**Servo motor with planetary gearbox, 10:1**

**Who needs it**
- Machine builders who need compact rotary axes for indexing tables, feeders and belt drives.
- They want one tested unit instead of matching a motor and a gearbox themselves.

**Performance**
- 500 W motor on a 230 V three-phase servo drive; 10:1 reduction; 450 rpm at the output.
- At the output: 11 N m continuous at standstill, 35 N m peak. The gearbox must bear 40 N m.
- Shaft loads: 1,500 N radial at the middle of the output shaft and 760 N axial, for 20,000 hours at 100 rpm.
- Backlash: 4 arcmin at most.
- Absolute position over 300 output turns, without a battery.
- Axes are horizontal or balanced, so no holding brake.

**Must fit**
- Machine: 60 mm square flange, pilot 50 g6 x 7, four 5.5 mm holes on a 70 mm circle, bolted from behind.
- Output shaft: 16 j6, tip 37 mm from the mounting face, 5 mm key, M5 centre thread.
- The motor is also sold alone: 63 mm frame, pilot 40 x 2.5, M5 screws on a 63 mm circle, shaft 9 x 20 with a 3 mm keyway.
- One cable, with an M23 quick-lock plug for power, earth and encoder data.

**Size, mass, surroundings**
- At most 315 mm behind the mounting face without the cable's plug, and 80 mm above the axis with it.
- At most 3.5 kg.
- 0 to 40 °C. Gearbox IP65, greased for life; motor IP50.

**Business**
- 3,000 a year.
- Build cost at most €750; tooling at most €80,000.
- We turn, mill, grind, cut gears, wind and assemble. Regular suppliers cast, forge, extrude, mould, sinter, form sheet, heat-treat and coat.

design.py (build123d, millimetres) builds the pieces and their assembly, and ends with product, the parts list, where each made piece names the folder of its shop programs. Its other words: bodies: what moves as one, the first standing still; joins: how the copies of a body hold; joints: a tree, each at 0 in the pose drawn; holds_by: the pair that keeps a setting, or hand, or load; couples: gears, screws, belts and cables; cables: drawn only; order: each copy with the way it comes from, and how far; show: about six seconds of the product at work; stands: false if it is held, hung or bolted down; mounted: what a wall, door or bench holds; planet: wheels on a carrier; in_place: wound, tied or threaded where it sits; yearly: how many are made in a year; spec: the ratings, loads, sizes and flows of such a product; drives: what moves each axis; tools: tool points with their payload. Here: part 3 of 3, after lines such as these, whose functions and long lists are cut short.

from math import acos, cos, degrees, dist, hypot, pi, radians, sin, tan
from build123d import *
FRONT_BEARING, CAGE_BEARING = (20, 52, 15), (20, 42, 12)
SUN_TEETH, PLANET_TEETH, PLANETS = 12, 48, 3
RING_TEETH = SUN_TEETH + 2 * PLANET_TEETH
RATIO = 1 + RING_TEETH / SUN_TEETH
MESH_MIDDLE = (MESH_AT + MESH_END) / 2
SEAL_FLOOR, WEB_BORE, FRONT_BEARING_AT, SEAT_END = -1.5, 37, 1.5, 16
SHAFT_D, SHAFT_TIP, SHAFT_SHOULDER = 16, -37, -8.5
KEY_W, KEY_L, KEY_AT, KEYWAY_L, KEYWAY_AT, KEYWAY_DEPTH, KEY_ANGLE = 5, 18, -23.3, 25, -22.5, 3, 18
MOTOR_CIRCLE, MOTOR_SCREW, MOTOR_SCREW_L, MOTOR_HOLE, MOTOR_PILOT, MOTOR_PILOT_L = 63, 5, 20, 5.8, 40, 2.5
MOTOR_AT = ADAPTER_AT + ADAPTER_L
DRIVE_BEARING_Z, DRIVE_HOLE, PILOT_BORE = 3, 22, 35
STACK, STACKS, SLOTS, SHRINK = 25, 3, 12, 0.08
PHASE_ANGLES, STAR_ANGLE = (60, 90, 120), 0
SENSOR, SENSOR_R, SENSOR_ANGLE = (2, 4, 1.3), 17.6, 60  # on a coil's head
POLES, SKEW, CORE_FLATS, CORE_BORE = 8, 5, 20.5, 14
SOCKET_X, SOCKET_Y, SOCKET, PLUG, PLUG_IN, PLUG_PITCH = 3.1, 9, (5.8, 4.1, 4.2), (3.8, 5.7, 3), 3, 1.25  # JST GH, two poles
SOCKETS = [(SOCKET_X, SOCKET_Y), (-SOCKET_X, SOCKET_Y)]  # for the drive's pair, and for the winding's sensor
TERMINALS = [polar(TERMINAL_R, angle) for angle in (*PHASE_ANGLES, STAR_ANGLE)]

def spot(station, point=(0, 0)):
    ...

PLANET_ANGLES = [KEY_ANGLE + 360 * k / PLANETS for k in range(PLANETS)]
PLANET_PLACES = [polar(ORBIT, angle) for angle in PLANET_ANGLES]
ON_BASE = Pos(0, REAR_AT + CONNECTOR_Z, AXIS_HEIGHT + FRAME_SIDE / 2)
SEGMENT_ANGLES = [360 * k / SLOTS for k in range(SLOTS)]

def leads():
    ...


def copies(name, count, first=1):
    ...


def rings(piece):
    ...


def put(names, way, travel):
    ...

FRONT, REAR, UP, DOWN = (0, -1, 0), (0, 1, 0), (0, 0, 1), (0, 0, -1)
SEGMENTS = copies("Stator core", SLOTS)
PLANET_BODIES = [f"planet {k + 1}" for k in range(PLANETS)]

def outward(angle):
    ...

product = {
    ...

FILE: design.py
    "joins": [
        ["Seal collar-1", "Carrier shaft-1", "glue"],  # a thread locker, which also seals the thread
        ["Output seal-1", "Gear housing-1", "press"], ["Input seal-1", "Input housing-1", "press"],
        # The gearbox's bearings are tight on their turning rings only
        *[[name, "Carrier shaft-1", "press"] for name in ("Output key-1", "Front bearing inner ring-1", "Cage bearing inner ring-1", *copies("Planet pin", PLANETS))],
        *[[f"Thrust washer-{k + 1}", f"Planet-{k // 2 + 1}", "press"] for k in range(2 * PLANETS)],
        ["Sun shaft-1", "Input hub-1", "press"], ["Hub bearing inner ring-1", "Input hub-1", "press"], ["Collar peg-1", "Clamp collar-1", "press"],
        # One screw of class 12.9, at 4.6 N m, shuts collar, collet and bushing on the motor's shaft
        ["Clamp collar-1", "Input hub-1", "clamp"], ["Input hub-1", "Split bushing-1", "clamp"], ["Rotor shaft-1", "Split bushing-1", "clamp"],
        *[[name, "Input housing-1", "press"] for name in copies("Dowel", 2)], *[[name, "Motor housing-1", "press"] for name in copies("Motor dowel", 2)],
        ["Drive bearing outer ring-1", "Front shield-1", "press"],
        *[[name, "Rotor shaft-1", "press"] for name in ("Drive bearing inner ring-1", "Tail bearing inner ring-1", *copies("Rotor core", STACKS), *copies("Balance ring", 2))],
        *[[f"Magnet-{k + 1}", f"Rotor core-{k // POLES + 1}", "glue"] for k in range(STACKS * POLES)],
        *[["Rotor band-1", name, "glue"] for name in copies("Magnet", STACKS * POLES)],
        # The segments are potted into one ring, and the heated housing is shrunk over all of it
        *[[name, SEGMENTS[k - 1], "glue"] for k, name in enumerate(SEGMENTS)], [SEGMENTS[0], "Motor housing-1", "press"],
        ["Insulating liner-1", "Motor housing-1", "glue"],
        ["Encoder screw-1", "Rotor shaft-1", "glue"],  # a thread locker
        *[[name, "Rear cover-1", "glue"] for name in copies("Cover screw", 3)],  # a removable sealant under the heads, which lie inside the O-ring
        ["Access plug-1", "Adapter plate-1", "glue"],  # a removable sealant in the thread
        # The potting resin bonds insulators, coils, separators, pins and sensor
        *[[f"End insulator-{k + 1}", SEGMENTS[k // 2], "glue"] for k in range(2 * SLOTS)],
        *[[f"Coil-{k + 1}", name, "glue"] for k in range(SLOTS) for name in (f"End insulator-{2 * k + 2}", f"Phase separator-{k + 1}")],
        *[[f"Terminal pin-{k + 1}", f"End insulator-{2 * SEGMENT_ANGLES.index(a) + 2}", "glue"] for k, a in enumerate((*PHASE_ANGLES, STAR_ANGLE))],
        ["Winding sensor-1", f"Coil-{SEGMENT_ANGLES.index(SENSOR_ANGLE) + 1}", "glue"],
        *[[name, "Encoder body-1", "press"] for name in copies("Encoder plug", len(SOCKETS))],
        ["Pigtail plug-1", "Stator plug-1", "press"], ["Stator plug-1", "Plug clip-1", "snap"], ["Plug clip-1", "Encoder body-1", "glue"],
        ["Label-1", "Motor housing-1", "glue"],
    ],
    "joints": [
        {"name": "output", "type": "hinge", "on": "frame", "moves": "carrier", "at": spot(FRONT_BEARING_AT + FRONT_BEARING[2] / 2), "axis": REAR},
        {"name": "rotor", "type": "hinge", "on": "frame", "moves": "rotor", "at": spot(MOTOR_AT + DRIVE_BEARING_Z), "axis": REAR},
        *[{"name": body, "type": "hinge", "on": "carrier", "moves": body, "at": spot(MESH_MIDDLE, p), "axis": REAR}
          for body, p in zip(PLANET_BODIES, PLANET_PLACES)],
        {"name": "swivel", "type": "hinge", "on": "frame", "moves": "elbow", "at": list(ON_BASE.position), "axis": UP, "range": [-190, 135],
         "holds_by": ["Connector elbow-1", "Connector base-1"]},
    ],
    "couples": [
        *[{"follows": body, "drive": "output", "ratio": -RING_TEETH / PLANET_TEETH, "between": [f"Planet-{k + 1}", "Gear housing-1"], "planet": True}
          for k, body in enumerate(PLANET_BODIES)],
        {"follows": "rotor", "drive": "output", "ratio": RATIO, "between": ["Sun shaft-1", "Planet-1"], "planet": True},
    ],
    # 1.27 N m at stall and 4.09 at peak from the motor, through 10:1 at 97%; at its full 4,500 rpm it gives 500 W, or 10.3 N m here; no brake
    "drives": [{"joint": "output", "by": ["Stator core-1", "Magnet-1"], "rated": 12.3, "peak": 39.7, "speed": 2700, "brake": False}],
    "tools": [{"on": "Carrier shaft-1", "at": spot(KEYWAY_AT), "payload_kg": 150}],  # the shaft's rated radial load, as a weight
    # Supply, all from the servo drive in its cabinet, through the one connector:
    #   U, V, W  230 V three-phase, 2.1 A at stall and 6.7 A at peak: 0.75 mm2 PTFE leads to the keyed 8.5 A plugs under the cover, on to the
    #            terminal pins, then four coils a phase to the star pin (0.61 N m an ampere, 2.9 ohms a phase, 166 V between lines at 4,500 rpm)
    #   earth    0.75 mm2 lead through the same plugs to the ring lug on its own screw in the rear shield
    #   pair     7 to 12 V, 150 mA, with the data laid over it: to a keyed plug on the encoder
    #   sensor   two leads from the PT1000 on the winding to the encoder's second plug; the encoder reports it, and the drive trips at 140 C
    # The drive fuses the phases and limits their current and the pair's. The windings lose 53 W at stall when hot, through the housing and the flange.
    # There is no brake and no fan. The stop button acts on the drive's safe-torque-off input, which cuts U, V and W.
    "cables": leads(),
    "order": [
        *[{"group": f"segment {k + 1}", "steps": [
            {"put": [name]}, put(f"End insulator-{2 * k + 1}", FRONT, 10), put(f"End insulator-{2 * k + 2}", REAR, 10), {"put": [f"Coil-{k + 1}"], "in_place": "wound"}]}
          for k, name in enumerate(SEGMENTS)],
        # The wound segments slide together on a mandrel. Links and leads are soldered on, in the open, before the stator is potted
        {"group": "stator", "steps": [
            {"put": ["@segment 1"]}, *[put(f"@segment {k + 1}", REAR, 95) for k in range(1, SLOTS)], put(copies("Phase separator", SLOTS), REAR, 95),
            put(copies("Terminal pin", len(TERMINALS)), REAR, 10), put("Winding sensor-1", REAR, 10)]},
        {"group": "rotor", "steps": [
            {"put": ["Rotor shaft-1"]}, put("Balance ring-1", REAR, 145), *[put(name, REAR, 145) for name in copies("Rotor core", STACKS)], put("Balance ring-2", REAR, 65),
            *[put(f"Magnet-{k + 1}", outward(k // POLES * SKEW + 360 * k / POLES), 10) for k in range(STACKS * POLES)],
            {"put": ["Rotor band-1"], "in_place": "wound"}, put(rings("Tail bearing"), REAR, 35)]},
        {"group": "motor front", "steps": [
            {"put": ["Front shield-1"]}, put(rings("Drive bearing"), FRONT, 20), put("Shield circlip-1", FRONT, 10), put("Motor O ring-1", REAR, 10),
            put("@rotor", REAR, 40), put("Rotor circlip-1", FRONT, 30)]},
        {"group": "motor rear", "steps": [
            {"put": ["Rear shield-1"]}, put("Motor O ring-2", FRONT, 15), put("Lead grommet-1", REAR, 45),
            put("Wave spring-1", FRONT, 15), put("Earth lug-1", FRONT, 10), put("Earth washer-1", FRONT, 10), put("Earth screw-1", FRONT, 15)]},
        {"group": "encoder", "steps": [
            {"put": ["Encoder body-1", "Encoder shaft with disc-1"]}, put("Encoder tether-1", FRONT, 10), put(copies("Tether screw", 2), FRONT, 10)]},
        {"group": "plugs", "steps": [{"put": ["Stator plug-1"]}, put("Pigtail plug-1", outward(0), 10)]},
        {"group": "motor", "steps": [
            {"put": ["Motor housing-1"]}, put("Motor dowel-1", FRONT, 10), put("Motor dowel-2", REAR, 10), put("@stator", REAR, 125),
            put("Insulating liner-1", REAR, 40), put("@motor front", FRONT, 155),
            # The shield slides on along the stator's leads; behind it their crimped contacts click into the plugs
            put("@motor rear", REAR, 40), put(copies("Tie screw", 4), FRONT, 145), put("@encoder", REAR, 45), put("Encoder screw-1", REAR, 35),
            put(copies("Tether screw", 2, 3), REAR, 45), put("Connector O ring-1", UP, 10),
            # The receptacle comes in one piece, with its leads and their plugs; its elbow is swivelled aside for each screw
            put("Connector base-1", UP, 10), put(copies("Connector screw", 4), UP, 20), put(["Connector elbow-1", "Connector sleeve-1", "Connector insert-1"], UP, 10),
            {"put": copies("Encoder plug", len(SOCKETS)), "path": [[0, 0, PLUG_IN + 0.5], [0, 20, 0]]}, put("Plug clip-1", REAR, 20), put("@plugs", REAR, 20),
            {"group": "cover", "steps": [{"put": ["Rear cover-1"]}, put("Motor O ring-3", FRONT, 10)]}, put("@cover", REAR, 10),
            put(copies("Cover screw", 3), REAR, 15), put("Label-1", UP, 5)]},
        # The needle cage is greased before the second washer shuts it in
        *[{"group": body, "steps": [
            {"put": [f"Planet-{k + 1}"]}, put(f"Thrust washer-{2 * k + 1}", FRONT, 5), put(f"Needle cage-{k + 1}", REAR, 15), put(f"Thrust washer-{2 * k + 2}", REAR, 5)]}
          for k, body in enumerate(PLANET_BODIES)],
        {"group": "carrier", "steps": [
            {"put": ["Carrier shaft-1"]}, *[put("@" + body, outward(angle), 25) for body, angle in zip(PLANET_BODIES, PLANET_ANGLES)],
            put(copies("Planet pin", PLANETS), REAR, 30), put(rings("Front bearing"), FRONT, 60), put(rings("Cage bearing"), REAR, 15)]},
        {"group": "hub", "steps": [{"put": ["Input hub-1"]}, put("Sun shaft-1", FRONT, 15)]},
        {"group": "input", "steps": [
            {"put": ["Input housing-1"]}, put("Dowel-1", FRONT, 10), put("Dowel-2", REAR, 10), put("Gearbox O ring-1", FRONT, 10), put(rings("Hub bearing"), REAR, 20),
            put("Hub bore circlip-1", REAR, 15), put("Input seal-1", REAR, 10), put("@hub", REAR, 50), put("Hub circlip-1", FRONT, 35), put("Preload shim-1", FRONT, 35)]},
        # Carrier and input housing slide in without force, and are turned a little until the chamfered teeth find their gaps
        {"put": ["Gear housing-1"]}, put("@carrier", REAR, 85), put("Seal collar-1", FRONT, 40),
        put("Output seal-1", FRONT, 40), put("Output key-1", outward(KEY_ANGLE), 10), put("@input", REAR, 35), put(copies("Case screw", 4), REAR, 30),
        put("Split bushing-1", REAR, 20), put("Clamp collar-1", REAR, 15), put("Collar peg-1", outward(180), 15),
        put("Safety washer-1", UP, 15), put("Clamp screw-1", UP, 25),
        # The clamp screw is tightened last, through the adapter's access hole
        put("Adapter plate-1", REAR, 20), put(copies("Adapter screw", 4), REAR, 25), put("@motor", REAR, 25),
        *[step for k in range(4) for step in (
            {"group": f"bolt {k + 1}", "steps": [{"put": [f"Motor screw-{k + 1}"]}, put(f"Lock washer-{k + 1}", FRONT, 25)]},
            {"put": [f"@bolt {k + 1}"], "path": [[0, MOTOR_SCREW_L + 2, 0], [15 * v for v in outward(45 + 90 * k)]]})],
        put("Access plug-1", UP, 15),  # once the clamp screw is tight
    ],
    "show": [{"move": {"output": 90}, "seconds": 1.2}, {"move": {"output": -45}, "seconds": 1.3}, {"move": {"output": 360}, "seconds": 2.5, "steady": True},
             {"move": {"swivel": -135}, "seconds": 1}],
    "stands": False,
    "mounted": ["Gear housing-1"],
    "spec": {"grams": 3100, "volts": 230, "watts": 500, "size": [None, 300, 102],  # the mass is an estimate for motor, gearbox and adapter together
             "mates": [["Gear housing-1", "PCD 70"], ["Carrier shaft-1", "M5"]],
             "loads": [{"on": "Carrier shaft-1", "newtons": 1500, "way": DOWN, "at": spot(KEYWAY_AT)},
                       {"on": "Carrier shaft-1", "newtons": 760, "way": REAR, "at": spot(SHAFT_TIP)}, {"joint": "output", "newton_metres": 40}]},
}
